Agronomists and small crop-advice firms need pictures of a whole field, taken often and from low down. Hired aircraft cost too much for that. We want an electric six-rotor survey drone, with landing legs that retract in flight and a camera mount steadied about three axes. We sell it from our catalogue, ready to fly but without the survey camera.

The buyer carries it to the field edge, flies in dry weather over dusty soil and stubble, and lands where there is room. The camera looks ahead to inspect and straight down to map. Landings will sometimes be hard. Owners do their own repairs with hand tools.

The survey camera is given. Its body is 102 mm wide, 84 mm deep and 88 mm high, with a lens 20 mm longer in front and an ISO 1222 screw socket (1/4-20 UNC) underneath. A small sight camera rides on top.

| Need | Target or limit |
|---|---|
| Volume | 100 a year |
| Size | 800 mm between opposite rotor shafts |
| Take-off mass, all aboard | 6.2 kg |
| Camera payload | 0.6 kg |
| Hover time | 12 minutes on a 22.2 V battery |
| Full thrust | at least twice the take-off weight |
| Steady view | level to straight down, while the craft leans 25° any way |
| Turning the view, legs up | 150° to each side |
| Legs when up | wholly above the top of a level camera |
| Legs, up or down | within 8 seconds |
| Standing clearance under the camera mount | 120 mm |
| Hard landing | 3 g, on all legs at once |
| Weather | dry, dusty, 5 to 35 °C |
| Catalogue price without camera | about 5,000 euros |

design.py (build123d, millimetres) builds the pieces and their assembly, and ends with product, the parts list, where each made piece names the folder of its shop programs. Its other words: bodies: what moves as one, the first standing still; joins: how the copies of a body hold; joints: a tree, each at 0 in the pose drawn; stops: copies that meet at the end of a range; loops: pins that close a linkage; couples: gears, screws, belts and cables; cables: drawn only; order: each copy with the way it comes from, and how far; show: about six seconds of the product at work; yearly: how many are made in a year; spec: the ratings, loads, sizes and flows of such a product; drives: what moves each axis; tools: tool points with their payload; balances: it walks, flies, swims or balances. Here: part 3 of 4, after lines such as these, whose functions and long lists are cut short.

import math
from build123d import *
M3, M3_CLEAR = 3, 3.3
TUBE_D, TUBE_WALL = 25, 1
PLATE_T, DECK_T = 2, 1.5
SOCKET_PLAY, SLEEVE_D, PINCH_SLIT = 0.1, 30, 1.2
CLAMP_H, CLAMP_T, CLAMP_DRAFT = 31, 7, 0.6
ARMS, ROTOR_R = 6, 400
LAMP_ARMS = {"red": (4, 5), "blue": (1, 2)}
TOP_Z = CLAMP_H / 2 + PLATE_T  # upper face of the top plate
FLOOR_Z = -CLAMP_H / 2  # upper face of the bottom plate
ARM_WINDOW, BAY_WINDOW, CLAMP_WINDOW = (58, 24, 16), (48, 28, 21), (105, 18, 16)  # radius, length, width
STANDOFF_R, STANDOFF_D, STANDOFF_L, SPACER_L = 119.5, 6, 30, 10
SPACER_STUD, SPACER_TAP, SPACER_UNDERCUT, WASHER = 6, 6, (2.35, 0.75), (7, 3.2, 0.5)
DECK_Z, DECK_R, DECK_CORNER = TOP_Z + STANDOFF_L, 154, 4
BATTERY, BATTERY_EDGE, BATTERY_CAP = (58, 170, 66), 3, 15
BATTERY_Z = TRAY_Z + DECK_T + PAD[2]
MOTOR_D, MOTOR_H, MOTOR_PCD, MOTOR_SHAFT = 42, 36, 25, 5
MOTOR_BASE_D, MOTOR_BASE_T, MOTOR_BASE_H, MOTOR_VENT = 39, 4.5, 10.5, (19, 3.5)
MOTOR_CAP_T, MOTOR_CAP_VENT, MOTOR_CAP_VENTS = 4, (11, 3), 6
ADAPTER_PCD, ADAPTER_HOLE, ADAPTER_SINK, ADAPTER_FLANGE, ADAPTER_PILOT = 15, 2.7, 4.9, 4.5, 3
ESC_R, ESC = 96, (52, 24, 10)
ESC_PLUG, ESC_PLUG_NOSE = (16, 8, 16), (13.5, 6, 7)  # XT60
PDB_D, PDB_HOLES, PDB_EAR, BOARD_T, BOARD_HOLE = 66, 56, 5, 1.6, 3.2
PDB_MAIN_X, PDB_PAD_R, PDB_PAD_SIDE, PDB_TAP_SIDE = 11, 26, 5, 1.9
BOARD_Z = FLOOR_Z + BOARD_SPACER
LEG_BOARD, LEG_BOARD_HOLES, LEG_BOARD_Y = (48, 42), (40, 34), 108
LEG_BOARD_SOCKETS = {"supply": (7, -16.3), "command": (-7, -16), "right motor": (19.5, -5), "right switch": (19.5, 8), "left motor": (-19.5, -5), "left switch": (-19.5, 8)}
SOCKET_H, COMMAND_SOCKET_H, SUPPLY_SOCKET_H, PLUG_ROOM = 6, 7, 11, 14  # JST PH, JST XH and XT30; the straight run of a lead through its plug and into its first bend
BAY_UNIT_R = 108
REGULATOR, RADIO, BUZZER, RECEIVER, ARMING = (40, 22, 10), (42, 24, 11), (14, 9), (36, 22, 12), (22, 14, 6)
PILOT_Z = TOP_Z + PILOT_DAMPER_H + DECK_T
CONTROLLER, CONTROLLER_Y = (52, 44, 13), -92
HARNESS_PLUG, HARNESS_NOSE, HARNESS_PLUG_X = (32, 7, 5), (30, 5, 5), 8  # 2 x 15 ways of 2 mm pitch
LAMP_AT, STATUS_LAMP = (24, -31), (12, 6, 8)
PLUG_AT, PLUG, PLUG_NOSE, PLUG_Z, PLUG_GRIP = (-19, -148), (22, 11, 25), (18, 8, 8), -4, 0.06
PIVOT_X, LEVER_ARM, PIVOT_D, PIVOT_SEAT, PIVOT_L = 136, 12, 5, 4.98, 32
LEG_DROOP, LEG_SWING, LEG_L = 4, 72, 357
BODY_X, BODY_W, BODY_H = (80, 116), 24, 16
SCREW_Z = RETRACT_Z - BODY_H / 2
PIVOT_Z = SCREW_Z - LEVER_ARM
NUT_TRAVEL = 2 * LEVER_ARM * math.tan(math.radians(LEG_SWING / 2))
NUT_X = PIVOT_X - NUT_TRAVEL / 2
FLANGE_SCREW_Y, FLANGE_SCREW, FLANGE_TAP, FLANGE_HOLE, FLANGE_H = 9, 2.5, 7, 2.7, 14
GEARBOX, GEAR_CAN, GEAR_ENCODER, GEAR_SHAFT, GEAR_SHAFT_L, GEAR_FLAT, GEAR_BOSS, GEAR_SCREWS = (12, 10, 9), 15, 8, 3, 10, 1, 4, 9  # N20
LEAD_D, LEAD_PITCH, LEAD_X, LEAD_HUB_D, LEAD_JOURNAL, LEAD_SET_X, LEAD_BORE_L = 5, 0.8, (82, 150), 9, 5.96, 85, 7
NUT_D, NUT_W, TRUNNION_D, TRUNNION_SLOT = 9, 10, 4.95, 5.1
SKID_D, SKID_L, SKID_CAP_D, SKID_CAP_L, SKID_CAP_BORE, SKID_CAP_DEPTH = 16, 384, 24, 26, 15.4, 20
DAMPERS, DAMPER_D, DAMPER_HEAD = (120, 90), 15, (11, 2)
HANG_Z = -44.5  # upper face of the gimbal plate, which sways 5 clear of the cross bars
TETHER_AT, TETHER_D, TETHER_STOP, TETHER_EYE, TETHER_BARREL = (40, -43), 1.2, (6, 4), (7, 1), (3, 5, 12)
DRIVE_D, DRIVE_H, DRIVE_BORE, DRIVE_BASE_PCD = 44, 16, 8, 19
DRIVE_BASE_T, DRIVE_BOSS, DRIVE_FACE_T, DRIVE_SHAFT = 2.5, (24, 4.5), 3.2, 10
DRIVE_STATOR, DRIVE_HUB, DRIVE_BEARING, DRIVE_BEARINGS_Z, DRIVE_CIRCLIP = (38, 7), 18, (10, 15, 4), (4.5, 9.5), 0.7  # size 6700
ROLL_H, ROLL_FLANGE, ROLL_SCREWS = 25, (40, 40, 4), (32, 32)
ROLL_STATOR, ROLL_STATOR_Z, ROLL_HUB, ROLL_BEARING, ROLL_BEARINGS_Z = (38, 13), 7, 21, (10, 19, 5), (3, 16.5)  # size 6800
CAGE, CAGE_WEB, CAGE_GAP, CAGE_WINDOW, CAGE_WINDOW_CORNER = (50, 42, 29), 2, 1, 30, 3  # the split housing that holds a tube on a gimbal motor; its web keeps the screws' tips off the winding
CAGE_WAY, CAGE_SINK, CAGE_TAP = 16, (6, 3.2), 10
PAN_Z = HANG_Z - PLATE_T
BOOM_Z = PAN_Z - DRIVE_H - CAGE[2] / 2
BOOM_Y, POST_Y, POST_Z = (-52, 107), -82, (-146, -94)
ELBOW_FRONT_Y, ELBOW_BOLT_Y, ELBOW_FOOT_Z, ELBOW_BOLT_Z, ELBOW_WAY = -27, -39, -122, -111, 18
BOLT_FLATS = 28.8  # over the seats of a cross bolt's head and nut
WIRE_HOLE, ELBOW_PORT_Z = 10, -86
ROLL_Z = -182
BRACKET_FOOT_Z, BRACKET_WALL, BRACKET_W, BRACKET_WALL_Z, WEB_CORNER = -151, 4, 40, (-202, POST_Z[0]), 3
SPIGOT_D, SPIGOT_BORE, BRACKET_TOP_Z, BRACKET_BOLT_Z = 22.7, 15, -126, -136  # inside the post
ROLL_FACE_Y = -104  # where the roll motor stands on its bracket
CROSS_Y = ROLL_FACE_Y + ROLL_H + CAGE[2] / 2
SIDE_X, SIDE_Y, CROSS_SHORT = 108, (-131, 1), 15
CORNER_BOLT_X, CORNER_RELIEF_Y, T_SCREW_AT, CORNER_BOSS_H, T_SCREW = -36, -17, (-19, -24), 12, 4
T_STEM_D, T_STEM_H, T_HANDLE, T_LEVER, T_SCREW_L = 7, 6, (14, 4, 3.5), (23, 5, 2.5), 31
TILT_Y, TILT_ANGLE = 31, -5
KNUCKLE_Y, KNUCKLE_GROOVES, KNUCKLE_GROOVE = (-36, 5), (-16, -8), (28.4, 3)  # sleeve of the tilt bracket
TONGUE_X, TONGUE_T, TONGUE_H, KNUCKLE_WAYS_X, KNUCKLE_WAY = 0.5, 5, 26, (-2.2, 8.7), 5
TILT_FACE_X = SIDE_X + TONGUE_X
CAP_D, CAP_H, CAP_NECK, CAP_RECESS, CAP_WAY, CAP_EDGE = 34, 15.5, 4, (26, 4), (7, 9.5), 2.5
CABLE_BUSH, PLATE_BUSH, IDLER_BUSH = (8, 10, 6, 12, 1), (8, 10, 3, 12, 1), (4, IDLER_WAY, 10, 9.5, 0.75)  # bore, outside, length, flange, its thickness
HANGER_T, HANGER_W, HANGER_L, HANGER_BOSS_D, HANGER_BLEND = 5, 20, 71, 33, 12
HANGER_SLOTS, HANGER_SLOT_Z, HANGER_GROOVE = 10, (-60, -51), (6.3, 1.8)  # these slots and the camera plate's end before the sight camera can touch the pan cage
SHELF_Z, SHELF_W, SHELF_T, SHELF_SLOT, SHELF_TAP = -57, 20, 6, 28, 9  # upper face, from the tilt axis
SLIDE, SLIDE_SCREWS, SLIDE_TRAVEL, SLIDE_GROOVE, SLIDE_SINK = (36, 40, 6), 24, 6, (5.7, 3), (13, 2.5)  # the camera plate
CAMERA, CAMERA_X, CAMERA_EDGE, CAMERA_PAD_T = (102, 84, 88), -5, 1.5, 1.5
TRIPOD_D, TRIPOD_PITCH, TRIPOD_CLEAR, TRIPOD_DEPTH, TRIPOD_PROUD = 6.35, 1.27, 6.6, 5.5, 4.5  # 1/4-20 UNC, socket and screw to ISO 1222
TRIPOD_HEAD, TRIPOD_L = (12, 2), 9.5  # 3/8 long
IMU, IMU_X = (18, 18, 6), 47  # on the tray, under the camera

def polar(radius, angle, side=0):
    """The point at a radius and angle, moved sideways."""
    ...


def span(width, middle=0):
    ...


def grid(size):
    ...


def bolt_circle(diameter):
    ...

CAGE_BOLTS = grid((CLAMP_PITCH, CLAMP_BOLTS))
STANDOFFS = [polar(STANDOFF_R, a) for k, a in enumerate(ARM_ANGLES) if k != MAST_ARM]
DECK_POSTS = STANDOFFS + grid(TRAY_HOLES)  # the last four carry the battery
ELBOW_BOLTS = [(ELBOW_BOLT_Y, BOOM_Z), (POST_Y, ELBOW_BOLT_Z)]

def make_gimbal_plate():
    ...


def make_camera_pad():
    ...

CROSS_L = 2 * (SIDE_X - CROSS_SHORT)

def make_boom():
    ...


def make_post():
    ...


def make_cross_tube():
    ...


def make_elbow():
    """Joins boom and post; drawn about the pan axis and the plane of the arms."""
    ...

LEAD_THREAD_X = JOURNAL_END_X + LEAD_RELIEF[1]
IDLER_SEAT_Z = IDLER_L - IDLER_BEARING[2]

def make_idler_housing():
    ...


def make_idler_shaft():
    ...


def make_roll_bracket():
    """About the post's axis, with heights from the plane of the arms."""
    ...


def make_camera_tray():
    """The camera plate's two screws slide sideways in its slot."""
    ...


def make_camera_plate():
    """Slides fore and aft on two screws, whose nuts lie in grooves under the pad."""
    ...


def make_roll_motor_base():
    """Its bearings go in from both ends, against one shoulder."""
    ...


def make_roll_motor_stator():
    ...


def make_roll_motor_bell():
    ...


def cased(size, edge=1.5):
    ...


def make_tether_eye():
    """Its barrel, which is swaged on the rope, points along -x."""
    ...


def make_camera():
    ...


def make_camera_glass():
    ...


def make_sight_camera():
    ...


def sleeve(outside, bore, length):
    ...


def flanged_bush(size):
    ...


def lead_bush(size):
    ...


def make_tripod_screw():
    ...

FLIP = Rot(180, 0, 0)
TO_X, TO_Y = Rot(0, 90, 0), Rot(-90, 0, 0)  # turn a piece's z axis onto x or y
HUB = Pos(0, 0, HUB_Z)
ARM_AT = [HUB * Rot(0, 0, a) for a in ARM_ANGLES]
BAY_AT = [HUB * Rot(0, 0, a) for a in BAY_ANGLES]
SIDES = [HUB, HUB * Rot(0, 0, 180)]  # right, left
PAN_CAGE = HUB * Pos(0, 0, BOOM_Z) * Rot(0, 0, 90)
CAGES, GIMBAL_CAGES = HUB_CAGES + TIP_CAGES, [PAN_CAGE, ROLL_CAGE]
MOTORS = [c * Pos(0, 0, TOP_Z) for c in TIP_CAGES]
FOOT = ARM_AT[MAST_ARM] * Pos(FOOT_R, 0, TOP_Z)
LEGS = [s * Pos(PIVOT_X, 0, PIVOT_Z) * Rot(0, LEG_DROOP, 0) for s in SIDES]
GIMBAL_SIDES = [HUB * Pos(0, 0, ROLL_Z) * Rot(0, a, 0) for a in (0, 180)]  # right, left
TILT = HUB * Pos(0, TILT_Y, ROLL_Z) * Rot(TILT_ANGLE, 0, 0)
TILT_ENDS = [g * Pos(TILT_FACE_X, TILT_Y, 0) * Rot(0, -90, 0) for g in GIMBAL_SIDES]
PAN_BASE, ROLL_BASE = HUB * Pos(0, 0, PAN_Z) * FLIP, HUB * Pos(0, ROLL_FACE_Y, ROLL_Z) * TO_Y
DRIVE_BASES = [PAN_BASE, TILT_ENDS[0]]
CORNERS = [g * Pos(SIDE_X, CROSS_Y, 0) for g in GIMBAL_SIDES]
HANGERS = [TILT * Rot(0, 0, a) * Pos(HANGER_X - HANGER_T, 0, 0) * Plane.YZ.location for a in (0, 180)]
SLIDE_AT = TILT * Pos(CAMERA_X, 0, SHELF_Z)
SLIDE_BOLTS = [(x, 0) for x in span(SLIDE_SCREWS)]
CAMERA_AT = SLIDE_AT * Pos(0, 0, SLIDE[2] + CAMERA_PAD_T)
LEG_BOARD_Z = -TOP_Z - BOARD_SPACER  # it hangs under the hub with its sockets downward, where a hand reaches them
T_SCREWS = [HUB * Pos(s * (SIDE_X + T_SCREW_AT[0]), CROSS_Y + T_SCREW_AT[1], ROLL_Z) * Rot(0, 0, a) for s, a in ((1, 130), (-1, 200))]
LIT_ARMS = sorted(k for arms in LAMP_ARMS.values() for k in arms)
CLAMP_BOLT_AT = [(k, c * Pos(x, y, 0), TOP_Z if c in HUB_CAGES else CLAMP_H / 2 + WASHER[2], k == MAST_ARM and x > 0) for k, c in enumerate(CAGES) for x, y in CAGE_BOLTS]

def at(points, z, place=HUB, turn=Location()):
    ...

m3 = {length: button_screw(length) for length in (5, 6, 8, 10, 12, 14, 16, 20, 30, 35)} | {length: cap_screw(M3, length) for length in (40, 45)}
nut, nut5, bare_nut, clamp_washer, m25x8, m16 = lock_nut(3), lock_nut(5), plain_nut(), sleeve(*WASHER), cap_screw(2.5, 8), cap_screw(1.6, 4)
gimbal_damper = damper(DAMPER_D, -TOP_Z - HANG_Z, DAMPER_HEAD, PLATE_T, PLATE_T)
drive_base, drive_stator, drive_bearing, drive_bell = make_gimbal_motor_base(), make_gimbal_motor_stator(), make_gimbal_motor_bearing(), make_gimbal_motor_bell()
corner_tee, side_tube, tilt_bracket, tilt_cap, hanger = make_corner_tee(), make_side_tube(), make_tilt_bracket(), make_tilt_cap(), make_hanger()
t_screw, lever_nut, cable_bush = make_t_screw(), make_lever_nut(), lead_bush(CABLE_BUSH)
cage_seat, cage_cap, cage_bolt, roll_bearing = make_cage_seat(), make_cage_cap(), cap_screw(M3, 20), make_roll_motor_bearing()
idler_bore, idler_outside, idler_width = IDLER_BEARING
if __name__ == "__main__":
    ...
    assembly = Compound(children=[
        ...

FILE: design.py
        *[p * gimbal_damper for p in at(grid(DAMPERS), HANG_Z)],  # Gimbal damper
        HUB * Pos(0, 0, PAN_Z) * make_gimbal_plate(),  # Gimbal plate-1
        HUB * Pos(0, 0, HANG_Z) * lead_bush(PLATE_BUSH),  # Plate bush-1
        HUB * Pos(*TETHER_AT, FLOOR_Z) * sleeve(TETHER_STOP[0], TETHER_D, TETHER_STOP[1]),  # Tether stop-1
        HUB * Pos(*TETHER_AT, HANG_Z) * make_tether_eye(),  # Tether eye-1
        HUB * Pos(*TETHER_AT, HANG_Z + TETHER_EYE[1]) * m3[8],  # Tether screw-1
        HUB * Pos(*TETHER_AT, PAN_Z) * FLIP * nut,  # Tether nut-1
        HUB * Pos(*LAMP_AT, PAN_Z) * FLIP * cased(STATUS_LAMP, 2),  # Status lamp-1
        *[d * drive_base for d in DRIVE_BASES],  # Gimbal motor base
        *[d * drive_stator for d in DRIVE_BASES],  # Gimbal motor stator
        *[d * Pos(0, 0, DRIVE_BEARINGS_Z[0]) * drive_bearing for d in DRIVE_BASES],  # Gimbal motor rear bearing
        *[d * Pos(0, 0, DRIVE_BEARINGS_Z[1]) * drive_bearing for d in DRIVE_BASES],  # Gimbal motor front bearing
        *[d * Rot(0, 0, a) * drive_bell for d, a in zip(DRIVE_BASES, (0, -TILT_ANGLE))],  # Gimbal motor bell
        ROLL_BASE * make_roll_motor_base(),  # Roll motor base-1
        ROLL_BASE * make_roll_motor_stator(),  # Roll motor stator-1
        *[ROLL_BASE * Pos(0, 0, z) * roll_bearing for z in ROLL_BEARINGS_Z],  # Roll motor bearing
        ROLL_BASE * make_roll_motor_bell(),  # Roll motor bell-1
        *[p * m3[6] for p in at(bolt_circle(DRIVE_BASE_PCD), -PLATE_T, PAN_BASE, FLIP)],  # Pan motor screw
        *[p * m3[8] for p in at(grid(ROLL_SCREWS), -BRACKET_WALL, ROLL_BASE, FLIP)],  # Roll motor screw
        *[c * cage_seat for c in GIMBAL_CAGES],  # Cage seat
        *[p * m3[5] for c in GIMBAL_CAGES for p in at(bolt_circle(MOTOR_PCD), CAGE[2] / 2 - CAGE_WEB, c, FLIP)],  # Cage screw
        *[c * FLIP * cage_cap for c in GIMBAL_CAGES],  # Cage cap
        *[p * cage_bolt for c in GIMBAL_CAGES for p in at(CAGE_BOLTS, CAGE[2] / 2 - CAGE_SINK[1], c * FLIP)],  # Cage bolt
        PAN_CAGE * Pos(BOOM_Y[0], 0, 0) * make_boom(),  # Boom-1
        HUB * make_elbow(),  # Elbow-1
        HUB * Plane((0, POST_Y, POST_Z[0]), x_dir=(0, 0, 1), z_dir=(0, -1, 0)).location * make_post(),  # Post-1
        HUB * Pos(0, POST_Y, 0) * make_roll_bracket(),  # Roll bracket-1
        *[HUB * Pos(-BOLT_FLATS / 2, y, z) * Rot(0, -90, 0) * m3[35] for y, z in ELBOW_BOLTS],  # Elbow bolt
        *[HUB * Pos(BOLT_FLATS / 2, y, z) * TO_X * nut for y, z in ELBOW_BOLTS],  # Elbow nut
        HUB * Pos(0, POST_Y - TUBE_D / 2, BRACKET_BOLT_Z) * Rot(90, 0, 0) * m3[30],  # Post bolt-1
        HUB * Pos(0, POST_Y + TUBE_D / 2, BRACKET_BOLT_Z) * TO_Y * nut,  # Post nut-1
        HUB * Pos(-CROSS_L / 2, CROSS_Y, ROLL_Z) * make_cross_tube(),  # Cross tube-1
        *[c * corner_tee for c in CORNERS],  # Corner tee
        *[c * Pos(CORNER_BOLT_X, -BOLT_FLATS / 2, 0) * Rot(90, 0, 0) * m3[35] for c in CORNERS],  # Corner bolt
        *[c * Pos(CORNER_BOLT_X, BOLT_FLATS / 2, 0) * TO_Y * nut for c in CORNERS],  # Corner nut
        *[t * Pos(0, 0, CORNER_BOSS_H) * t_screw for t in T_SCREWS],  # T screw
        *[t * Pos(0, 0, -CORNER_BOSS_H) * FLIP * lever_nut for t in T_SCREWS],  # Lever nut
        *[g * Pos(SIDE_X, SIDE_Y[0], 0) * Rot(0, 0, 90) * side_tube for g in GIMBAL_SIDES],  # Side tube
        *[g * Pos(SIDE_X, 0, 0) * tilt_bracket for g in GIMBAL_SIDES],  # Tilt bracket
        *[g * Pos(TILT_FACE_X + TONGUE_T, TILT_Y, 0) * TO_X * tilt_cap for g in GIMBAL_SIDES],  # Tilt cap
        *[p * m3[20] for e in TILT_ENDS for p in at(bolt_circle(DRIVE_BASE_PCD), CAP_RECESS[1] - CAP_H - TONGUE_T, e, FLIP)],  # Cap screw
        TILT_ENDS[1] * make_idler_housing(),  # Idler housing-1
        TILT_ENDS[1] * Pos(0, 0, IDLER_SEAT_Z) * sleeve(idler_outside, idler_bore + 2.7, idler_width),  # Idler bearing outer-1
        TILT_ENDS[1] * Pos(0, 0, IDLER_SEAT_Z) * sleeve(idler_bore + 2.6, idler_bore, idler_width),  # Idler bearing inner-1
        TILT_ENDS[1] * Rot(0, 0, TILT_ANGLE) * make_idler_shaft(),  # Idler shaft-1
        TILT_ENDS[1] * Pos(0, 0, IDLER_SEAT_Z) * FLIP * flanged_bush(IDLER_BUSH),  # Idler bush-1
        *[h * hanger for h in HANGERS],  # Hanger
        *[p * cable_bush for p in [ROLL_BASE * Pos(0, 0, -BRACKET_WALL) * FLIP, *(h * FLIP for h in HANGERS), *(c * Pos(-CROSS_SHORT, 0, 0) * Rot(0, -90, 0) for c in CORNERS)]],  # Cable bush
        *[p * m3[8] for h in HANGERS for p in at(bolt_circle(MOTOR_PCD), 0, h, FLIP)],  # Hanger screw
        TILT * Pos(0, 0, SHELF_Z - SHELF_T) * make_camera_tray(),  # Camera tray-1
        *[h * Pos(x, SHELF_Z - SHELF_T / 2, HANGER_T - HANGER_GROOVE[1]) * m3[10] for h in HANGERS for x in span(HANGER_SLOTS)],  # Camera tray screw
        SLIDE_AT * make_camera_plate(),  # Camera plate-1
        *[p * bare_nut for p in at(SLIDE_BOLTS, SLIDE[2] - SLIDE_GROOVE[1], SLIDE_AT, Rot(0, 0, 90))],  # Slide nut
        *[p * clamp_washer for p in at(SLIDE_BOLTS, -SHELF_T, SLIDE_AT, FLIP)],  # Slide washer
        *[p * m3[12] for p in at(SLIDE_BOLTS, -SHELF_T - WASHER[2], SLIDE_AT, FLIP)],  # Slide screw
        SLIDE_AT * Pos(0, 0, SLIDE[2]) * make_camera_pad(),  # Camera pad-1
        CAMERA_AT * make_camera(),  # Camera-1

        CAMERA_AT * make_camera_glass(),  # Camera glass-1
        SLIDE_AT * Pos(0, 0, SLIDE_SINK[1]) * FLIP * make_tripod_screw(),  # Tripod screw-1
        CAMERA_AT * Pos(0, 0, CAMERA[2]) * make_sight_camera(),  # Sight camera-1
        TILT * Pos(IMU_X, 0, SHELF_Z) * cased(IMU),  # Inertial sensor-1
    ])


# The product

def copies(name, *numbers):
    return [f"{name}-{n}" for n in numbers]


def of(name, index, each=1):
    """The copies of a piece that belong to the arm, side or cage of that index."""
    return copies(name, *range(index * each + 1, (index + 1) * each + 1))


def every(name, count):
    return of(name, 0, count)


def made(folder, material, finish, **more):
    return {"folder": folder, "material": material, "finish": finish, **more}


def unit(name, material, finish, grams, **more):
    return {"bought": name, "material": material, "finish": finish, "grams": grams, **more}


def thread(d, pitch, start, end, male=False):
    return {"male": male, "d": d, "pitch": pitch, "from": list(start), "to": list(end)}


def tapped(points, z0, z1, d=M3, pitch=0.5):
    return [thread(d, pitch, (*p, z0), (*p, z1)) for p in points]


def spot(place, x=0, y=0, z=0):
    return [round(v, 3) for v in (place * Pos(x, y, z)).position]


def way(place, x=0, y=0, z=0):
    return [round(b - a, 4) for a, b in zip(place.position, (place * Pos(x, y, z)).position)]


LAMINATE, ALLOY, CARBON, BLACK, BRIGHT = "phenolic laminate", "aluminium 6061-T6", "#1d1d20 plastic", "black anodised", "plain aluminium"
ROTOR_MOTOR = "brushless outrunner motor 3515, 450 KV, 25.2 V, 28 A, shaft 5"
GIMBAL_MOTOR = "hollow-shaft brushless gimbal motor 44 x 16, 12 V, 1.2 A steady and 2.5 A peak, with magnetic encoder"
ROLL_MOTOR = "hollow-shaft brushless gimbal motor 44 x 25 with square flange, 12 V, 1.2 A steady and 2.5 A peak, with magnetic encoder"
BATTERY_UNIT = "lithium polymer pack 6S, 22.2 V, 10 Ah, 25 C, with balance lead and thermistor"
GEAR_MOTOR = "micro metal gear motor N20 high power, 6 V, 150:1, 210 rpm, 0.06 N m steady, 0.23 N m and 1.6 A at stall, encoder"
THRUST_UNIT = "miniature thrust ball bearing F6-12M, 6 x 12 x 4.5"
CAMERA_UNIT = "multispectral survey camera, 12 V 6 W"
BUTTON_SCREWS = {"Motor screw": 6, "Deck screw": 8, "Tray screw": 6, "Module screw": 10, "Board screw": 14, "Bar bolt": 20, "Elbow bolt": 35, "Post bolt": 30,
                 "Bar end bolt": 20, "Body screw": 10, "Cheek screw": 8, "Strut bolt": 35, "Tee bolt": 16, "Pan motor screw": 6, "Roll motor screw": 8,
                 "Cage screw": 5, "Cap screw": 20, "Hanger screw": 8, "Camera tray screw": 10, "Pillar screw": 8, "Tether screw": 8, "Corner bolt": 35, "Slide screw": 12}

pieces = {
    **{name: made(name.lower().replace(" ", "_"), LAMINATE, CARBON)
       for name in ("Bottom plate", "Top plate", "Deck", "Battery tray", "Pilot plate", "Motor plate", "Gimbal plate")},
    **{name: made(name.lower().replace(" ", "_"), ALLOY, BLACK)
       for name in ("Arm", "Strut", "Skid", "Boom", "Post", "Cross tube", "Side tube", "Antenna seat", "Retract plate", "Retract body", "Cheek", "Motor flange",
                    "Roll bracket", "Tilt bracket", "Idler housing", "Idler shaft", "Hanger", "Camera tray", "Camera plate")},
    **{name: made(name.lower().replace(" ", "_"), "PA12", "black plastic") for name in ("Leg tee", "Elbow", "Corner tee", "Tilt cap")},
    **{name: made(name.lower().replace(" ", "_"), ALLOY, BRIGHT) for name in ("Cross bar", "Cage seat", "Cage cap")},
    "Propeller adapter": made("propeller_adapter", "aluminium 7075-T6", BLACK),
    "Leg socket": made("leg_socket", "aluminium 7075-T6", BLACK),
    "Tube clamp": made("tube_clamp", "PA6-GF30", "black plastic"),
    "Skid cap": made("skid_cap", "rubber EPDM", "black rubber"),
    "Mast foot": made("mast_foot", "PA12", "white plastic"),
    "Battery pad": made("battery_pad", "rubber EPDM", "black rubber"),
    "Camera pad": made("camera_pad", "rubber EPDM", "black rubber"),
    "Lead screw": made("lead_screw", "stainless steel 303", "stainless steel", threads=[thread(LEAD_D, LEAD_PITCH, (0, 0, LEAD_THREAD_X), (0, 0, LEAD_X[1]), True)]),
    "Trunnion nut": made("trunnion_nut", "brass C360", "brass", threads=[thread(LEAD_D, LEAD_PITCH, (-NUT_D / 2, 0, 0), (NUT_D / 2, 0, 0))]),
    "Power board": made("power_board", "FR4", "black plastic"),
    "Retract board": made("retract_board", "FR4", "green plastic"),
    **{name: {"bought": f"ISO7380 M3x{length}"} for name, length in BUTTON_SCREWS.items()},
    **{f"{name} nut": {"bought": "ISO10511 M3"} for name in ("Clamp", "Module", "Board", "Bar end", "Strut", "Tee", "Elbow", "Post", "Corner", "Tether")},
    **{f"{name} nut": {"bought": "ISO4032 M3"} for name in ("Bar", "Slide")},
    **{f"{name} washer": {"bought": "ISO7089 M3"} for name in ("Clamp", "Slide")},
    "Cage bolt": {"bought": "ISO4762 M3x20"},
    "Clamp bolt": {"bought": "ISO4762 M3x40"},
    "Foot bolt": {"bought": "ISO4762 M3x45"},
    "Adapter screw": {"bought": "ISO4762 M2.5x8"},
    "Flange screw": {"bought": "ISO4762 M2.5x8"},
    "Gearbox screw": {"bought": "ISO4762 M1.6x4"},
    "Set screw": {"bought": "ISO4026 M3x3"},
    "Mast screw": {"bought": "ISO4026 M3x5"},
    "Mast insert": {"bought": "INSERT M3x4"},
    "Thrust nut": {"bought": "ISO7040 M5"},
    "Cheek dowel": {"bought": "ISO2338 3x6"},
    "Pivot pin": {"bought": "ISO2338 5x32"},
    "Down magnet": {"bought": "MAGNET 5x2"},
    "Propeller washer": {"bought": "ISO7089 M5"},
    "Propeller nut": {"bought": "ISO7040 M5"},
    "Idler bearing outer": {"bought": "BEARING 688"},
    "Idler bearing inner": {"bought": "BEARING 688"},
    "Motor base": unit(ROTOR_MOTOR, "aluminium", BRIGHT, 20, threads=tapped(bolt_circle(MOTOR_PCD), 0, MOTOR_BASE_T)),
    "Motor stator": unit(ROTOR_MOTOR, "copper on silicon steel", "copper", 78),
    "Motor bearing": unit(ROTOR_MOTOR, "steel", "steel", 2),
    "Motor magnet ring": unit(ROTOR_MOTOR, "steel with 14 neodymium magnets", "#3a3230 paint", 42),
    "Motor bell": unit(ROTOR_MOTOR, "aluminium and steel", BRIGHT, 19, threads=tapped(bolt_circle(ADAPTER_PCD), MOTOR_H, MOTOR_H - MOTOR_CAP_T, FLANGE_SCREW, 0.45)),
    "Propeller CCW": unit("carbon propeller 13 x 5.5, anticlockwise", "carbon fibre", CARBON, 18),
    "Propeller CW": unit("carbon propeller 13 x 5.5, clockwise", "carbon fibre", CARBON, 18),
    "Gimbal motor base": unit(GIMBAL_MOTOR, "aluminium", BLACK, 14, threads=tapped(bolt_circle(DRIVE_BASE_PCD), 0, DRIVE_BOSS[1])),
    "Gimbal motor stator": unit(GIMBAL_MOTOR, "copper on silicon steel", "copper", 39),
    "Gimbal motor rear bearing": unit(GIMBAL_MOTOR, "steel", "steel", 2),
    "Gimbal motor front bearing": unit(GIMBAL_MOTOR, "steel", "steel", 2),
    "Gimbal motor bell": unit(GIMBAL_MOTOR, "aluminium and steel, 14 magnets", BLACK, 34, threads=tapped(bolt_circle(MOTOR_PCD), DRIVE_H, DRIVE_H - DRIVE_FACE_T)),
    "Roll motor base": unit(ROLL_MOTOR, "aluminium", BLACK, 19, threads=tapped(grid(ROLL_SCREWS), 0, ROLL_FLANGE[2])),
    "Roll motor stator": unit(ROLL_MOTOR, "copper on silicon steel", "copper", 64),
    "Roll motor bearing": unit(ROLL_MOTOR, "steel", "steel", 5),
    "Roll motor bell": unit(ROLL_MOTOR, "aluminium and steel, 14 magnets", BLACK, 52, threads=tapped(bolt_circle(MOTOR_PCD), ROLL_H, ROLL_H - DRIVE_FACE_T)),
    "Gear motor": unit(GEAR_MOTOR, "steel", "zinc steel", 11, threads=tapped([(x, 0) for x in span(GEAR_SCREWS)], 0, -2, 1.6, 0.35)),
    "Gear motor shaft": unit(GEAR_MOTOR, "steel", "steel", 1.5),
    "Pivot bush": unit("flanged plain bush 5 x 7 x 5, flange 11, plastic", "filled pa6 with solid lubricant", "grey plastic", 0.22),
    "Screw bush": unit("flanged plain bush 6 x 8 x 6, flange 12, plastic", "filled pa6 with solid lubricant", "grey plastic", 0.28),
    "Idler bush": unit("nylon insulating shoulder bush 4 x 5.5 x 10, flange 9.5", "pa66", "white plastic", 0.17),
    "Thrust bearing shaft ring": unit(THRUST_UNIT, "steel", "steel", 1.3),
    "Thrust bearing housing ring": unit(THRUST_UNIT, "steel", "steel", 0.8),
    "Mast": unit("pultruded carbon rod 4 x 150", "carbon fibre", CARBON, 2.9),
    "Tether stop": unit("swage stop for 1.2 mm wire rope", "aluminium", BRIGHT, 0.3),
    "Tether eye": unit("swage eye for 1.2 mm wire rope, hole 3.2", "stainless steel", "steel", 0.7),
    "Hub pillar": unit("aluminium round spacer M3 x 31, threaded, outside 6", "aluminium", BLACK, 1.9, threads=tapped([(0, 0)], 0, CLAMP_H)),
    "Deck standoff": unit("aluminium round spacer M3 x 30, threaded, outside 6", "aluminium", BLACK, 1.8, threads=tapped([(0, 0)], 0, STANDOFF_L)),
    **{name: unit("male-female hexagon standoff M3 x 10 + 6, 5.5 across flats, brass", "brass", "brass", 2.23,
                  threads=[thread(M3, 0.5, (0, 0, -SPACER_UNDERCUT[1]), (0, 0, -SPACER_STUD), True), *tapped([(0, 0)], SPACER_L, SPACER_L - SPACER_TAP)])
       for name in ("Tray standoff", "Bar standoff")},
    "Board spacer": unit("nylon spacer sleeve M3 x 5, outside 6", "pa66", "white plastic", 0.1),
    "T screw": unit("T-handle screw M4 x 31", "stainless steel", "blackened steel", 6, threads=[thread(T_SCREW, 0.7, (0, 0, 0), (0, 0, -T_SCREW_L), True)]),
    "Lever nut": unit("lever nut M4", "aluminium", BLACK, 1.5, threads=tapped([(0, 0)], 0, T_STEM_H + T_LEVER[2], T_SCREW, 0.7)),
    "Tripod screw": unit("camera screw 1/4-20 UNC x 3/8", "stainless steel", "steel", 3.9, threads=[thread(TRIPOD_D, TRIPOD_PITCH, (0, 0, 0), (0, 0, -TRIPOD_L), True)]),
    "Cable bush": unit("cable bush for a 10 mm hole, bore 8, 5 long, nylon", "pa66", "black plastic", 0.22),
    "Plate bush": unit("cable bush for a 10 mm hole, bore 8, 2 long, nylon", "pa66", "black plastic", 0.13),
    "Grommet": unit("thin-lipped rubber grommet for a 12 mm hole, bore 8, flange 15, 1 mm wall", "rubber", "black rubber", 0.5, flexible=True),
    "Lamp grommet": unit("rubber grommet for an 8 mm hole, 8 x 5, 1 mm panel", "rubber", "black rubber", 0.48, flexible=True),
    "Mast tie": unit("cable tie 2.5 x 100, nylon, 80 N", "pa66", "black plastic", 0.15, flexible=True),
    "Cable tie": unit("cable tie 3.6 x 140, nylon, 180 N", "pa66", "black plastic", 0.5, flexible=True),
    "Battery strap": unit("hook-and-loop battery strap 22 x 350", "webbing", "black plastic", 7, flexible=True),
    "Pilot damper": unit("silicone damping ball 11 x 10, for 6.5 mm holes", "silicone", "#5aa7d0 plastic", 0.9),
    "Gimbal damper": unit("silicone damping ball 15 x 27, for 6.5 mm holes, pulls out at 40 N", "silicone", "black rubber", 3.8),
    "Battery": unit(BATTERY_UNIT, "lithium polymer cells", "#2b2b2e plastic", 1360),
    "Balance plug": unit(BATTERY_UNIT, "pa66", "white plastic", 1),
    "Battery plug": unit("XT90 plug, 90 A, 180 A peak", "pa66", "#d8b040 plastic", 9),
    "Power module": unit("power module with XT90 anti-spark socket, 200 A current sensor, cell monitor and 5 V 3 A regulator", "circuit board in a sleeve", "black plastic", 38),
    "Branch plug": unit("XT60 plug, 30 A, 60 A peak", "pa66", "#d8b040 plastic", 3.5),
    "Gimbal plug": unit("keyed crimp plug, 30 ways of 2 mm pitch, 3 A a way", "pa66", "black plastic", 1.5),
    "Video transmitter": unit("video transmitter 5.8 GHz, 25 mW, 12 V 1.5 W, with whip aerial", "circuit board in a sleeve", "black plastic", 12),
    "Speed controller": unit("brushless speed controller 6S, 40 A, with XT60 socket", "circuit board in a sleeve", "black plastic", 28),
    "Retract regulator": unit("step-down regulator 6 V 5 A, fused", "circuit board in a sleeve", "black plastic", 16),
    "Gimbal regulator": unit("step-down regulator 12 V 6 A, 10 A peak, fused", "circuit board in a sleeve", "black plastic", 16),
    "Flight controller": unit("flight controller with gyros, accelerometers and barometer, 5 V 2.5 W", "circuit board in a case", "dark grey plastic", 42),
    "Receiver": unit("radio control receiver 2.4 GHz, 5 V 0.5 W", "circuit board in a case", "black plastic", 12),
    "Telemetry radio": unit("telemetry radio 868 MHz, 5 V 0.5 W", "circuit board in a case", "black plastic", 16),
    "Buzzer": unit("low-voltage alarm buzzer 5 V", "abs", "black plastic", 2),
    "Arming switch": unit("arming push switch with lamp, 5 V", "abs", "black plastic", 3),
    "Antenna": unit("satellite receiver with compass, 5 V 0.3 W", "circuit board in a case", "black plastic", 22),
    "Gimbal controller": unit("three-axis gimbal controller 12 V, 1.5 A steady and 3 A peak a motor, with a 30-way socket", "circuit board in a case", "black plastic", 30),
    "Inertial sensor": unit("gimbal inertial sensor 5 V", "circuit board in a case", "black plastic", 3),
    "Status lamp": unit("status lamp module 5 V 0.3 W", "pc", "#8a4dff plastic", 1),
    "Down switch": unit("Hall proximity switch 5 V, 4 mT", "abs", "light grey plastic", 1.5),
    "Red lamp strip": unit("LED strip 24 V 1.4 W, red, 9 lamps", "flexible circuit board", "#ff3a14 plastic", 3),
    "Blue lamp strip": unit("LED strip 24 V 1.4 W, blue, 9 lamps", "flexible circuit board", "#6a4dff plastic", 3),
    "Camera": unit(CAMERA_UNIT, "aluminium case", "#4a4644 paint", 545, threads=tapped([(0, 0)], 0, TRIPOD_DEPTH, TRIPOD_D, TRIPOD_PITCH)
                   + tapped([(0, 0)], CAMERA[2], CAMERA[2] - TRIPOD_DEPTH, TRIPOD_D, TRIPOD_PITCH)),
    "Camera glass": unit(CAMERA_UNIT, "glass", "clear", 7),
    "Sight camera": unit("small video camera with a rear screen, on a 1/4-20 UNC stud, 5 V", "circuit board in a case", "#35302e plastic", 35,
                         threads=[thread(TRIPOD_D, TRIPOD_PITCH, (0, 0, 0), (0, 0, -TRIPOD_PROUD), True)]),
}

UP, DOWN, FORE, AFT = [0, 0, 1], [0, 0, -1], [0, 1, 0], [0, -1, 0]
HANDS = ("right", "left")
ROTORS = [f"rotor {k + 1}" for k in range(ARMS)]
LAMP_STRIPS = {k: f"{colour.title()} lamp strip-{n + 1}" for colour, arms in LAMP_ARMS.items() for n, k in enumerate(arms)}
SHORT_BOLTS = [cage for cage, _, _, long in CLAMP_BOLT_AT if not long]
WASHERED = [cage for cage, _, depth, _ in CLAMP_BOLT_AT if depth < TOP_Z]
LAMP_GROMMETS = {k: f"Lamp grommet-{n + 1}" for n, k in enumerate(LIT_ARMS)}
CAGE_TUBES = [f"Arm-{k % ARMS + 1}" for k in range(2 * ARMS)]
GIMBAL_TUBES = ["Boom-1", "Cross tube-1"]
ROLL_CASE = ["Roll motor base-1", "Roll motor stator-1", *every("Roll motor bearing", 2)]


def clamps(k):
    return of("Tube clamp", k, 2)


def cage_bolts(*cages):
    return [f"Clamp bolt-{n + 1}" for n, cage in enumerate(SHORT_BOLTS) if cage in cages]


def cage_nuts(*cages):
    return [c for k in cages for c in of("Clamp nut", k, 4)]


def cage_washers(k):
    return [f"Clamp washer-{n + 1}" for n, cage in enumerate(WASHERED) if cage == k]


def gimbal_cage(k):
    return gather(k, {"Cage seat": 1, "Cage screw": 4, "Cage cap": 1, "Cage bolt": 4}) + [GIMBAL_TUBES[k], f"Grommet-{ARMS + k + 1}"]


def prop_of(k):
    return f"Propeller {'CW' if k % 2 else 'CCW'}-{k // 2 + 1}"


def drive_case(k):
    return of("Gimbal motor base", k) + of("Gimbal motor stator", k) + of("Gimbal motor rear bearing", k) + of("Gimbal motor front bearing", k)


def drive_unit(k):
    return drive_case(k) + of("Gimbal motor bell", k)


def gather(index, counts):
    return [c for name, each in counts.items() for c in of(name, index, each)]


bodies = {"frame": ["Bottom plate-1"]}
for k, rotor in enumerate(ROTORS):
    bodies[rotor] = [prop_of(k), *gather(k, {"Motor bell": 1, "Motor magnet ring": 1, "Propeller adapter": 1, "Adapter screw": 4, "Propeller washer": 1, "Propeller nut": 1})]
for k, hand in enumerate(HANDS):
    bodies[f"{hand} leg"] = gather(k, {"Leg socket": 1, "Pivot pin": 1, "Down magnet": 1, "Strut": 1, "Strut bolt": 2, "Strut nut": 2, "Leg tee": 1, "Tee bolt": 2,
                                       "Tee nut": 2, "Skid": 1, "Skid cap": 2})
    bodies[f"{hand} nut"] = of("Trunnion nut", k)
    bodies[f"{hand} screw"] = gather(k, {"Lead screw": 1, "Gear motor shaft": 1, "Set screw": 1, "Thrust nut": 1, "Thrust bearing shaft ring": 2})
bodies["pan"] = ["Gimbal motor bell-1", *gimbal_cage(0), "Elbow-1", "Post-1", "Roll bracket-1", "Cable bush-1",
                 *every("Elbow bolt", 2), *every("Elbow nut", 2), "Post bolt-1", "Post nut-1", *ROLL_CASE, *every("Roll motor screw", 4)]
bodies["roll"] = ["Roll motor bell-1", *gimbal_cage(1), *drive_case(1), "Idler housing-1", "Idler bearing outer-1", *copies("Cable bush", 4, 5),
                  *gather(0, {"Corner tee": 2, "Corner bolt": 2, "Corner nut": 2, "T screw": 2, "Lever nut": 2, "Side tube": 2, "Tilt bracket": 2, "Tilt cap": 2, "Cap screw": 8})]
bodies["tilt"] = ["Gimbal motor bell-2", "Idler shaft-1", "Idler bearing inner-1", "Camera tray-1", "Camera plate-1", "Camera pad-1", "Camera-1", "Camera glass-1", "Tripod screw-1",
                  "Sight camera-1", "Inertial sensor-1", *copies("Cable bush", 2, 3), "Idler bush-1",
                  *gather(0, {"Hanger": 2, "Hanger screw": 8, "Camera tray screw": 4, "Slide screw": 2, "Slide washer": 2, "Slide nut": 2})]

# Screws in tapped holes and plain nuts are set with thread locker; clamp bolts are drawn to 400 N, and cross bolts, which act as pins, only snug.
joins = [
    *[[clamp_, tube_, "clamp"] for k, tube_ in enumerate(CAGE_TUBES) for clamp_ in clamps(k)],
    *[[f"Grommet-{k + 1}", tube_, "snap"] for k, tube_ in enumerate(CAGE_TUBES[:ARMS] + GIMBAL_TUBES)],
    *[[f"{half}-{k + 1}", tube_, "clamp"] for k, tube_ in enumerate(GIMBAL_TUBES) for half in ("Cage seat", "Cage cap")],
    *[[grommet_, f"Arm-{k + 1}", "snap"] for k, grommet_ in LAMP_GROMMETS.items()],
    *[[strip, f"Arm-{k + 1}", "glue"] for k, strip in LAMP_STRIPS.items()],
    *[[f"Cable tie-{k + 1}", other, "tie"] for k in range(ARMS) for other in (f"Speed controller-{k + 1}", "Top plate-1")],
    *[[strap_, other, "tie"] for strap_ in every("Battery strap", 2) for other in ("Battery-1", "Battery tray-1")],  # closed by hook and loop
    *[[ball, plate, "snap"] for ball in every("Pilot damper", 4) for plate in ("Top plate-1", "Pilot plate-1")],
    *[[ball, plate, "snap"] for ball in every("Gimbal damper", 4) for plate in ("Bottom plate-1", "Gimbal plate-1")],
    *[[f"{name}-1", "Bottom plate-1", "glue"] for name in ("Retract regulator", "Gimbal regulator", "Telemetry radio", "Video transmitter", "Buzzer", "Gimbal controller")],
    ["Receiver-1", "Top plate-1", "glue"], ["Arming switch-1", "Deck-1", "glue"], ["Flight controller-1", "Pilot plate-1", "glue"], ["Status lamp-1", "Gimbal plate-1", "glue"],
    ["Battery pad-1", "Battery tray-1", "glue"], ["Camera pad-1", "Camera plate-1", "glue"], ["Inertial sensor-1", "Camera tray-1", "glue"],
    ["Battery plug-1", "Power module-1", "press"], ["Gimbal plug-1", "Gimbal controller-1", "press"],  # a plug's sprung contacts hold it, and it is pulled by hand
    *[[f"Branch plug-{k + 1}", f"Speed controller-{k + 1}", "press"] for k in range(ARMS)],
    ["Mast insert-1", "Mast foot-1", "press"],  # melted in
    ["Mast tie-1", "Mast-1", "tie"], ["Antenna seat-1", "Mast-1", "glue"], ["Antenna-1", "Antenna seat-1", "glue"],
    ["Boom-1", "Elbow-1", "glue"], ["Post-1", "Elbow-1", "glue"], ["Post-1", "Roll bracket-1", "glue"],
    *[[f"Cable bush-{k + 1}", seat, "glue"] for k, seat in enumerate(["Roll bracket-1", *every("Hanger", 2), *every("Corner tee", 2)])],
    ["Plate bush-1", "Gimbal plate-1", "glue"], ["Idler bush-1", "Idler shaft-1", "press"],
    ["Idler bearing outer-1", "Idler housing-1", "press"], ["Idler bearing inner-1", "Idler shaft-1", "press"],
]
for k in (0, 1):
    n = k + 1
    joins += [
        *[[bush, cheek_, "press"] for bush, cheek_ in zip(of("Pivot bush", k, 2), of("Cheek", k, 2))],
        *[[bush, f"Retract body-{n}", "press"] for bush in of("Screw bush", k, 2)],
        *[[dowel_, f"Retract body-{n}", "press"] for dowel_ in of("Cheek dowel", k, 4)], [f"Down switch-{n}", of("Cheek", k, 2)[k], "glue"],
        [f"Pivot pin-{n}", f"Leg socket-{n}", "press"], [f"Down magnet-{n}", f"Leg socket-{n}", "glue"], [f"Leg socket-{n}", f"Strut-{n}", "glue"],
        [f"Leg tee-{n}", f"Strut-{n}", "clamp"], [f"Leg tee-{n}", f"Skid-{n}", "clamp"],
        *[[cap_, f"Skid-{n}", "press"] for cap_ in of("Skid cap", k, 2)],
        [f"Corner tee-{n}", "Cross tube-1", "glue"], [f"Corner tee-{n}", f"Side tube-{n}", "clamp"], [f"Tilt bracket-{n}", f"Side tube-{n}", "glue"],
    ]

joints = [{"name": rotor, "type": "hinge", "on": "frame", "moves": rotor, "at": spot(m), "axis": UP} for rotor, m in zip(ROTORS, MOTORS)]
# A rotor hovers at 5,200 rpm with 11 N and 0.22 N m; at 8,000 rpm it gives 25 N for 0.52 N m and 26 A.
drives = [{"joint": rotor, "by": [f"Motor stator-{k + 1}", f"Motor magnet ring-{k + 1}"], "rated": 0.35, "peak": 0.55, "speed": 48000} for k, rotor in enumerate(ROTORS)]
loops, couples, stops = [], [], []
for k, (hand, side) in enumerate(zip(HANDS, SIDES)):
    n, leg_, nut_, screw_ = k + 1, f"{hand} leg", f"{hand} nut", f"{hand} screw"
    joints += [
        {"name": leg_, "type": "hinge", "on": "frame", "moves": leg_, "at": spot(side, PIVOT_X, 0, PIVOT_Z), "axis": way(side, y=1), "range": [0, LEG_SWING], "lifted": True},
        {"name": nut_, "type": "slide", "on": "frame", "moves": nut_, "at": spot(side, NUT_X, 0, SCREW_Z), "axis": way(side, x=1), "range": [0, NUT_TRAVEL]},
        {"name": screw_, "type": "hinge", "on": "frame", "moves": screw_, "at": spot(side, BODY_X[1], 0, SCREW_Z), "axis": way(side, x=-1)},
    ]
    loops.append({"type": "slot", "between": [leg_, nut_], "at": spot(side, NUT_X, 0, SCREW_Z), "axis": way(side, y=1),
                  "along": way(side * Rot(0, -LEG_SWING / 2, 0), z=1)})
    couples.append({"follows": screw_, "drive": nut_, "ratio": 360 / LEAD_PITCH, "between": [f"Lead screw-{n}", f"Trunnion nut-{n}"]})
    stops += [{"joint": nut_, "at": end, "between": [f"Trunnion nut-{n}", of("Cheek", k, 2)[0]]} for end in (0, NUT_TRAVEL)]
    # 0.06 N m on the dry-lubricated M5 screw and its thrust bearing gives 133 N, on a lever of 12 mm at least; a stroke takes 22 turns and 6.5 s.
    # The nut is set to no end play before the set screw is tightened through the body's top, so the motor's shaft takes torque only.
    # The screw locks itself. Its controller counts from the down switch, and stops 0.3 mm short of the slots' ends or when the encoder stalls.
    drives.append({"joint": leg_, "by": [f"Gear motor-{n}", f"Gear motor shaft-{n}"], "rated": 1.5, "peak": 3, "speed": 11})
# Lowered legs stand in the way of the pan, so the controller centres it first.
joints += [
    {"name": "pan", "type": "hinge", "on": "frame", "moves": "pan", "at": spot(PAN_BASE), "axis": UP, "range": [-170, 170]},
    {"name": "roll", "type": "hinge", "on": "pan", "moves": "roll", "at": spot(ROLL_BASE), "axis": FORE, "range": [-30, 30]},
    {"name": "tilt", "type": "hinge", "on": "roll", "moves": "tilt", "at": spot(TILT), "axis": [1, 0, 0], "range": [-120 - TILT_ANGLE, 30 - TILT_ANGLE]},
]
# The motors work at 8.5 kPa of shear in their air gaps, and 17.5 at peak. The fork's 1.2 N m lies on the roll motor's bearings, 13.5 apart:
# 290 N at 3 g, of the 840 that each bears. The tray slides up its hangers and the camera plate both ways on it, until the camera hangs in balance.
drives += [{"joint": name, "by": [f"Gimbal motor stator-{k + 1}", f"Gimbal motor bell-{k + 1}"], "rated": 0.14, "peak": 0.29, "speed": 90} for k, name in enumerate(("pan", "tilt"))]
drives.append({"joint": "roll", "by": ["Roll motor stator-1", "Roll motor bell-1"], "rated": 0.24, "peak": 0.5, "speed": 90})


def put(names, direction=UP, travel=30):
    return {"put": [names] if isinstance(names, str) else list(names), "from": direction, "travel": travel}


def group(name, first, *steps):
    return {"group": name, "steps": [{"put": [first] if isinstance(first, str) else first}, *steps]}


def arm_steps(k):
    n, arm_, tip = k + 1, ARM_AT[k], ARMS + k
    motor = gather(k, {"Motor base": 1, "Motor stator": 1, "Motor bearing": 2, "Motor magnet ring": 1, "Motor bell": 1})
    return group(f"arm {n}", motor,
                 put(f"Propeller adapter-{n}"), put(of("Adapter screw", k, 4), UP, 40),
                 put(f"Motor plate-{n}", DOWN), put(of("Motor screw", k, 4), DOWN), put(clamps(tip), DOWN), put(f"Arm-{n}", way(arm_, x=-1), 60),
                 put(cage_bolts(tip), UP, 90), put(cage_washers(tip), DOWN), put(cage_nuts(tip), DOWN), put(clamps(k), way(arm_, x=-1), 65), put(f"Grommet-{n}"),
                 *([put([LAMP_STRIPS[k], LAMP_GROMMETS[k]], DOWN)] if k in LAMP_STRIPS else []))


def leg_steps(k):
    n, hand, side, leg_ = k + 1, HANDS[k], SIDES[k], LEGS[k]
    outward, inward, fore, aft = way(side, x=1), way(side, x=-1), way(side, y=1), way(side, y=-1)
    over, under = way(leg_, z=1), way(leg_, z=-1)
    cheeks, bushes, screws, dowels, caps, bolts, nuts = (of(name, k, each) for name, each in (
        ("Cheek", 2), ("Pivot bush", 2), ("Cheek screw", 4), ("Cheek dowel", 4), ("Skid cap", 2), ("Strut bolt", 2), ("Strut nut", 2)))
    inner_bearing, outer_bearing = zip(of("Thrust bearing shaft ring", k, 2), of("Thrust bearing housing ring", k, 2))
    return [
        group(f"{hand} drive", [f"Gear motor-{n}", f"Gear motor shaft-{n}"], put(f"Motor flange-{n}", outward), put(of("Gearbox screw", k, 2), outward)),
        group(f"{hand} spindle", f"Lead screw-{n}", put(inner_bearing, outward, 65)),
        group(f"{hand} socket", f"Leg socket-{n}", put(f"Pivot pin-{n}", fore, 40), put(f"Down magnet-{n}", under)),
        group(f"{hand} rear cheek", cheeks[0], put(bushes[0], fore)),
        group(f"{hand} front cheek", cheeks[1], put(bushes[1], aft)),
        group(f"{hand} retract", f"Retract body-{n}", put(of("Screw bush", k, 2)[0], inward), put(of("Screw bush", k, 2)[1], outward),
              put(dowels[:2], aft), put(dowels[2:], fore), put(f"@{hand} spindle", inward, 80), put(outer_bearing, outward, 45), put(f"Thrust nut-{n}", outward, 40),
              put(f"@{hand} drive", inward), put(of("Flange screw", k, 2), inward, 50), put(f"Set screw-{n}"), put(f"Trunnion nut-{n}", outward, 35),
              put(f"@{hand} socket", way(side * Rot(0, -LEG_SWING / 2, 0), z=-1), 40),
              put(f"@{hand} rear cheek", aft), put(f"@{hand} front cheek", fore), put(screws[:2], aft), put(screws[2:], fore),
              put(f"Retract plate-{n}"), put(of("Body screw", k, 4)), put(f"Down switch-{n}", DOWN),
              put(f"Strut-{n}", way(leg_, x=1), 40), put(bolts[0], over, 45), put(nuts[0], under),
              put(f"Leg tee-{n}", way(leg_, x=1), 40), put(f"Skid-{n}", fore, SKID_L), put([bolts[1], *of("Tee bolt", k, 2)], over, 45), put([nuts[1], *of("Tee nut", k, 2)], under),
              put(caps[0], fore), put(caps[1], aft)),
    ]


RIGHT, LEFT = [1, 0, 0], [-1, 0, 0]
HUB_CAGE_NUMBERS, POSTS = range(ARMS), len(DECK_POSTS)


def cage_steps(k, outward):
    n = k + 1
    return [put(f"Cage seat-{n}", outward), put(of("Cage screw", k, 4), outward), put(f"@{('boom', 'cross tube')[k]}", outward),
            put(f"Cage cap-{n}", outward), put(of("Cage bolt", k, 4), outward)]


gimbal_steps = [
    group("idler", "Idler housing-1", put(["Idler bearing outer-1", "Idler bearing inner-1"], RIGHT), put("Idler shaft-1", RIGHT), put("Idler bush-1", LEFT),
          put("Hanger-2", RIGHT), put([*of("Hanger screw", 1, 4), "Cable bush-3"], RIGHT)),
    group("tilt drive", drive_unit(1), put("Hanger-1", LEFT), put([*of("Hanger screw", 0, 4), "Cable bush-2"], LEFT)),
    group("cradle", "Camera tray-1", put("Inertial sensor-1"), put("@tilt drive", RIGHT), put("@idler", LEFT),
          put(of("Camera tray screw", 0, 2), RIGHT), put(of("Camera tray screw", 1, 2), LEFT)),
    group("cross tube", "Cross tube-1", put("Grommet-8", AFT)),
    group("boom", "Boom-1", put("Grommet-7")),
    group("roll drive", [*ROLL_CASE, "Roll motor bell-1"], *cage_steps(1, FORE)),
    *[group(f"{hand} corner", f"Corner tee-{k + 1}", put(f"Side tube-{k + 1}", FORE, 120), put(f"Cable bush-{k + 4}", inward, 40), put(f"T screw-{k + 1}", UP, 40), put(f"Lever nut-{k + 1}", DOWN))
      for k, (hand, inward) in enumerate(zip(HANDS, (LEFT, RIGHT)))],
    group("camera plate", "Camera plate-1", put(every("Slide nut", 2), way(TILT, z=1)), put("Camera pad-1", way(TILT, z=1))),
    group("camera", ["Camera-1", "Camera glass-1"], put("Sight camera-1", way(TILT, z=1)), put("@camera plate", way(TILT, z=-1)), put("Tripod screw-1", way(TILT, z=-1))),
    group("gimbal", drive_unit(0), *cage_steps(0, DOWN),
          put("Elbow-1", AFT), put("Post-1", DOWN, 40), put("Roll bracket-1", DOWN), put(every("Elbow bolt", 2), LEFT, 50), put(every("Elbow nut", 2), RIGHT),
          put("Post bolt-1", AFT, 40), put("Post nut-1", FORE),
          put("@roll drive", FORE), put([*every("Roll motor screw", 4), "Cable bush-1"], AFT),
          put("@right corner", RIGHT, 45), put("@left corner", LEFT, 45), put(every("Corner bolt", 2), AFT, 50), put(every("Corner nut", 2), FORE),
          put(every("Tilt bracket", 2), FORE, 45), put("@cradle", DOWN, 60), put("Tilt cap-1", RIGHT), put("Tilt cap-2", LEFT),
          put(of("Cap screw", 0, 4), RIGHT), put(of("Cap screw", 1, 4), LEFT),
          put("Gimbal plate-1"), put([*every("Pan motor screw", 4), "Plate bush-1"]), put("Status lamp-1", DOWN, 10),
          put("Tether eye-1"), put("Tether screw-1"), put("Tether nut-1", DOWN, 10)),
]
order = [
    {"put": ["Bottom plate-1"]},
    put(of("Board spacer", 0, 4)), put("Power board-1"), put(of("Board screw", 0, 4)), put(of("Board nut", 0, 4), DOWN),
    put(of("Board spacer", 1, 4), DOWN), put("Retract board-1", DOWN), put(of("Board screw", 1, 4), DOWN), put(of("Board nut", 1, 4)),
    put(every("Bar standoff", 8), DOWN), put(every("Bar nut", 4) + every("Hub pillar", 4)),
    put(["Retract regulator-1", "Gimbal regulator-1", "Telemetry radio-1", "Video transmitter-1", "Buzzer-1"]),
    put("Power module-1", UP, 70), put(every("Module screw", 2)), put(every("Module nut", 2), DOWN),
    put("Gimbal controller-1", DOWN), put(every("Gimbal damper", 4), DOWN), put("Tether stop-1", UP, 10),
    *[arm_steps(k) for k in range(ARMS)],
    *[put(f"@arm {k + 1}") for k in range(ARMS)],
    group("avionics", "Top plate-1", put(every("Deck standoff", POSTS)), put(every("Deck screw", POSTS), DOWN), put([*every("Speed controller", ARMS), "Receiver-1"]),
          {"put": every("Cable tie", ARMS), "in_place": "tied"}, put(every("Pilot damper", 4)), put("Pilot plate-1"), put("Flight controller-1")),
    group("mast foot", "Mast foot-1", put("Mast insert-1", way(FOOT, x=1))),
    put("@avionics"), put("@mast foot"), put(cage_bolts(*HUB_CAGE_NUMBERS) + every("Foot bolt", 2), UP, 60), put(cage_nuts(*HUB_CAGE_NUMBERS), DOWN),
    put(every("Pillar screw", 4)), *[put(f"Branch plug-{k + 1}", way(bay, x=-1), 10) for k, bay in enumerate(BAY_AT)],
    *leg_steps(0), *leg_steps(1),
    group("undercarriage", every("Cross bar", 2), put("@right retract", DOWN), put("@left retract", DOWN), put(every("Bar end bolt", 4)), put(every("Bar end nut", 4), DOWN)),
    put("@undercarriage", DOWN), put(every("Bar bolt", 8), DOWN),
    put("Deck-1"), put(every("Deck screw", POSTS + len(STANDOFFS))[POSTS:]), put(every("Tray standoff", 4)), put("Battery tray-1"), put(every("Tray screw", 4)),
    put("Battery pad-1"), put("Arming switch-1"),
    group("antenna", "Mast-1", put("Antenna seat-1"), put("Antenna-1"), {"put": ["Mast tie-1"], "in_place": "tied"}),
    put("@antenna", UP, 40), put("Mast screw-1", way(FOOT, x=1), 15),
    *gimbal_steps, put("@gimbal", DOWN), put("Gimbal plug-1", FORE, 10),
    put("@camera", way(TILT, y=1), 120), put(every("Slide washer", 2), way(TILT, z=-1)), put(every("Slide screw", 2), way(TILT, z=-1)),
    put(["Battery-1", "Balance plug-1"]), {"put": every("Battery strap", 2), "in_place": "wound"}, put("Battery plug-1", UP, 12),
    put([prop_of(k) for k in range(ARMS)]), put(every("Propeller washer", ARMS)), put(every("Propeller nut", ARMS)),
]


def run(body, place, *points):
    return [(body, Vector(spot(place, *p))) for p in points]


def hub_run(*points):
    return run("frame", HUB, *points)


def lead(d, colour, corners):
    """A cable along straight runs, with each corner bent round."""
    radius, through = 3.4 * d, []
    ways = [(b - a).normalized() for (_, a), (_, b) in zip(corners, corners[1:])]
    for (body, point), before, after in zip(corners, [ways[0], *ways], [*ways, ways[-1]]):
        back = radius * math.tan(math.radians(before.get_angle(after)) / 2)
        for p, w in [(point, after)] if back < 0.1 else [(point - before * back, before), (point + after * back, after)]:
            through.append([body, [round(v, 2) for v in p], [round(v, 3) for v in w]])
    return {"d": d, "finish": colour, "through": through}


def beside(corners, shift):
    """The corners of a run that keeps beside another; the shift is square to the first straight, and turns with the run."""
    ways, shift, moved = [(b - a).normalized() for (_, a), (_, b) in zip(corners, corners[1:])], Vector(shift), []
    for (body, point), before, after in zip(corners, [ways[0], *ways], [*ways, ways[-1]]):
        mitred = shift - before * shift.dot(before + after) / before.dot(before + after)
        moved.append((body, point + mitred))
        shift = mitred - after * mitred.dot(after)
    return moved


def cores(d, colours, corners, across, rows=1, pitch=None):
    """Single cores side by side; across is the way of a row at the start."""
    first, each = (corners[1][1] - corners[0][1]).normalized(), len(colours) // rows
    above = first.cross(Vector(across)).normalized()
    places = [above.cross(first) * (k % each - (each - 1) / 2) + above * (k // each - (rows - 1) / 2) for k in range(len(colours))]
    return [lead(d, colour, beside(corners, place * (pitch or d + 0.1))) for colour, place in zip(colours, places)]


RED, DARK, BLUE = "#8e1b14 rubber", "black rubber", "#2a2f66 rubber"
PAIR = (RED, DARK)
MAIN_D, BRANCH_D, PHASE_D, FEED_D, CORE_D, SIGNAL_D = 6.2, 3.4, 2.4, 1.8, 1.2, 1.5  # 8, 14, 16, 20 and 26 AWG; bundled 30 AWG
PAD_Z, ESC_Z, PORT_Z, UNIT_Z = BOARD_Z + BOARD_T, TOP_Z + ESC[2] / 2, PILOT_Z + 9, FLOOR_Z + 5
UNDER_Z, CONTROLLER_FRONT = -TOP_Z - SPACER_L / 2, CONTROLLER_Y + CONTROLLER[1] / 2
UNIT_END_R, BEHIND_Y = BAY_UNIT_R - REGULATOR[0] / 2, ROLL_FACE_Y - BRACKET_WALL - 10
HARNESS_Y, BRANCH_PLUG_R = CONTROLLER_FRONT + HARNESS_PLUG[2], ESC_R - ESC[0] / 2 - ESC_PLUG[2]


def leg_socket_at(name, height=SOCKET_H, straight=PLUG_ROOM):
    x, y = LEG_BOARD_SOCKETS[name]
    return [(x, LEG_BOARD_Y - y, LEG_BOARD_Z - BOARD_T - height - z) for z in (0, straight)]


def to_pilot(angle, side, port):
    """Up through a window of the top plate and into the flight controller."""
    x, y = polar(ARM_WINDOW[0], angle, side)
    return [(x, y, 2), (x, y, PORT_Z), (*port, PORT_Z)]


def in_harness(angle, onward=()):
    """One of six leads that lie in a ring: from the gimbal plug in a slack bow to the pan motor's shaft, along the boom under the elbow's bolt, and down behind the post."""
    low, close, shift = BOOM_Z - 5, POST_Y - SLEEVE_D / 2 - 5, (*polar(FEED_D + 0.1, angle), 0)
    trunk = hub_run((0, HARNESS_Y, UNDER_Z), (0, -42, UNDER_Z), (-18, -24, UNDER_Z), (-18, 0, UNDER_Z), (0, 0, UNDER_Z), (0, 0, HANG_Z)) + run(
        "pan", HUB, (0, 0, low), (0, BOOM_Y[0] - 4, low), (0, BOOM_Y[0] - 16, ELBOW_PORT_Z), (0, close, ELBOW_PORT_Z), (0, close, ELBOW_FOOT_Z), (0, BEHIND_Y, POST_Z[0] + 4),
        (0, BEHIND_Y, ROLL_Z + 22))
    return beside(trunk[::-1], shift)[::-1] + (beside([trunk[-1], *onward], shift)[1:] if onward else [])


def into_side_tube(side):
    """On through the roll motor's shaft and the cross tube, over the corner's bolt and through its bush."""
    bolt = SIDE_X + CORNER_BOLT_X
    return run("pan", HUB, (0, BEHIND_Y, ROLL_Z), (0, ROLL_FACE_Y, ROLL_Z)) + run(
        "roll", HUB, *[(side * x, CROSS_Y, ROLL_Z + z) for x, z in ((0, 0), (bolt - 20, 0), (bolt - 6, 5), (bolt + 6, 5), (bolt + 17, 0), (SIDE_X, 0))], (side * SIDE_X, KNUCKLE_Y[0], ROLL_Z))


def into_tilt_axis(side):
    """Through the tilt bracket's outboard way, and round under its cap."""
    out = SIDE_X + KNUCKLE_WAYS_X[1]
    return run("roll", HUB, *[(side * x, y, ROLL_Z) for x, y in ((out, SIDE_Y[1] - 8), (out, KNUCKLE_Y[1] + 4), (out + 3, TILT_Y), (TILT_FACE_X, TILT_Y))])

# Rails:
#   22.2 V, 40 A in hover and 156 A at most: battery, XT90 plug (the hard disconnect), power module, power board. From the board,
#     a 14 AWG pair with an XT60 plug to each 40 A speed controller and three phases on to its motor (26 A at most); a fused lead to each lamp strip (0.5 A) and regulator (5 A).
#     The board's leads are soldered on the bench, before it is fitted; the XT60 plugs come up through the top plate's windows, so the hub stays shut when a speed controller is changed.
#     The rotors have no fuse, which could drop the craft: the speed controllers limit their current, and the cell monitor sounds the buzzer and calls a landing.
#   5 V, 3 A: power module to the flight controller, which feeds receiver, radio, antenna, buzzer and arming switch.
#   6 V, 5 A: retract regulator to the retract board, whose two bridges drive the gear motors (1.6 A each at stall);
#     its own 5 V regulator feeds its controller, the motors' encoders and the down switches. Six 26 AWG cores run to each motor (two for
#     the motor, the encoder's supply and return, A and B), and three to the flight controller (pulse, legs down, return).
#     That lead ends in a JST XH plug and the down switches' in JST PH, so neither fits the other's socket.
#   12 V, 6 A and 10 A peak: gimbal regulator to the gimbal controller, which drives the three gimbal motors (1.2 A each, 2.5 A peak), reads their encoders and the
#     inertial sensor, and feeds the status lamp, the camera and the video transmitter; the camera feeds its sight camera.
#     The gimbal plug carries 29 cores: three phases and three encoder cores to each motor, four to the inertial sensor, two to the lamp, and five to the camera
#     (supply, return, trigger, shutter feedback, the sight camera's video). The controller passes trigger and feedback on to the flight controller, and the video to the transmitter.
#     The leads are threaded with their contacts crimped on, before the tubes are bonded, and the contacts are then pushed into the plug.
#     The gimbal comes off by this plug, the tether's screw and its dampers.
#   Leads to sensors and lamps, and those that pass the gimbal's hollow shafts, are thin many-core cables with their return inside; each is drawn as one
#   The small keyed plugs in which the other leads end, and the bullet plugs of the rotors' phases, are left out
#   The arming switch and the radio's stop switch cut the signals to all six speed controllers. No axis has a brake.
cables = []
for s, colour in zip((-1, 1), PAIR):
    x, (y, top) = PLUG_AT[0] + s * PLUG[0] / 4, (PLUG_AT[1], PLUG_Z + PLUG[2])
    cables += [
        lead(MAIN_D, colour, hub_run((x, -BATTERY[1] / 2, BATTERY_Z + 6), (x, y, DECK_Z + 4), (x, y, top))),
        lead(MAIN_D, colour, hub_run((x, y + PLUG[1] / 2 + 1, PLUG_Z - 3.5), (x, y + 20, PLUG_Z - 3.5), (s * PDB_MAIN_X, -88, 12.3), (s * PDB_MAIN_X, 0, 12.3), (s * PDB_MAIN_X, 0, PAD_Z))),
        *[lead(BRANCH_D, colour, run("frame", bay, (PDB_PAD_R, s * PDB_PAD_SIDE, PAD_Z), (PDB_PAD_R, s * PDB_PAD_SIDE, -1), (BRANCH_PLUG_R - 8, s * ESC_PLUG[0] / 4, ESC_Z),
                                     (BRANCH_PLUG_R, s * ESC_PLUG[0] / 4, ESC_Z))) for bay in BAY_AT],
    ]
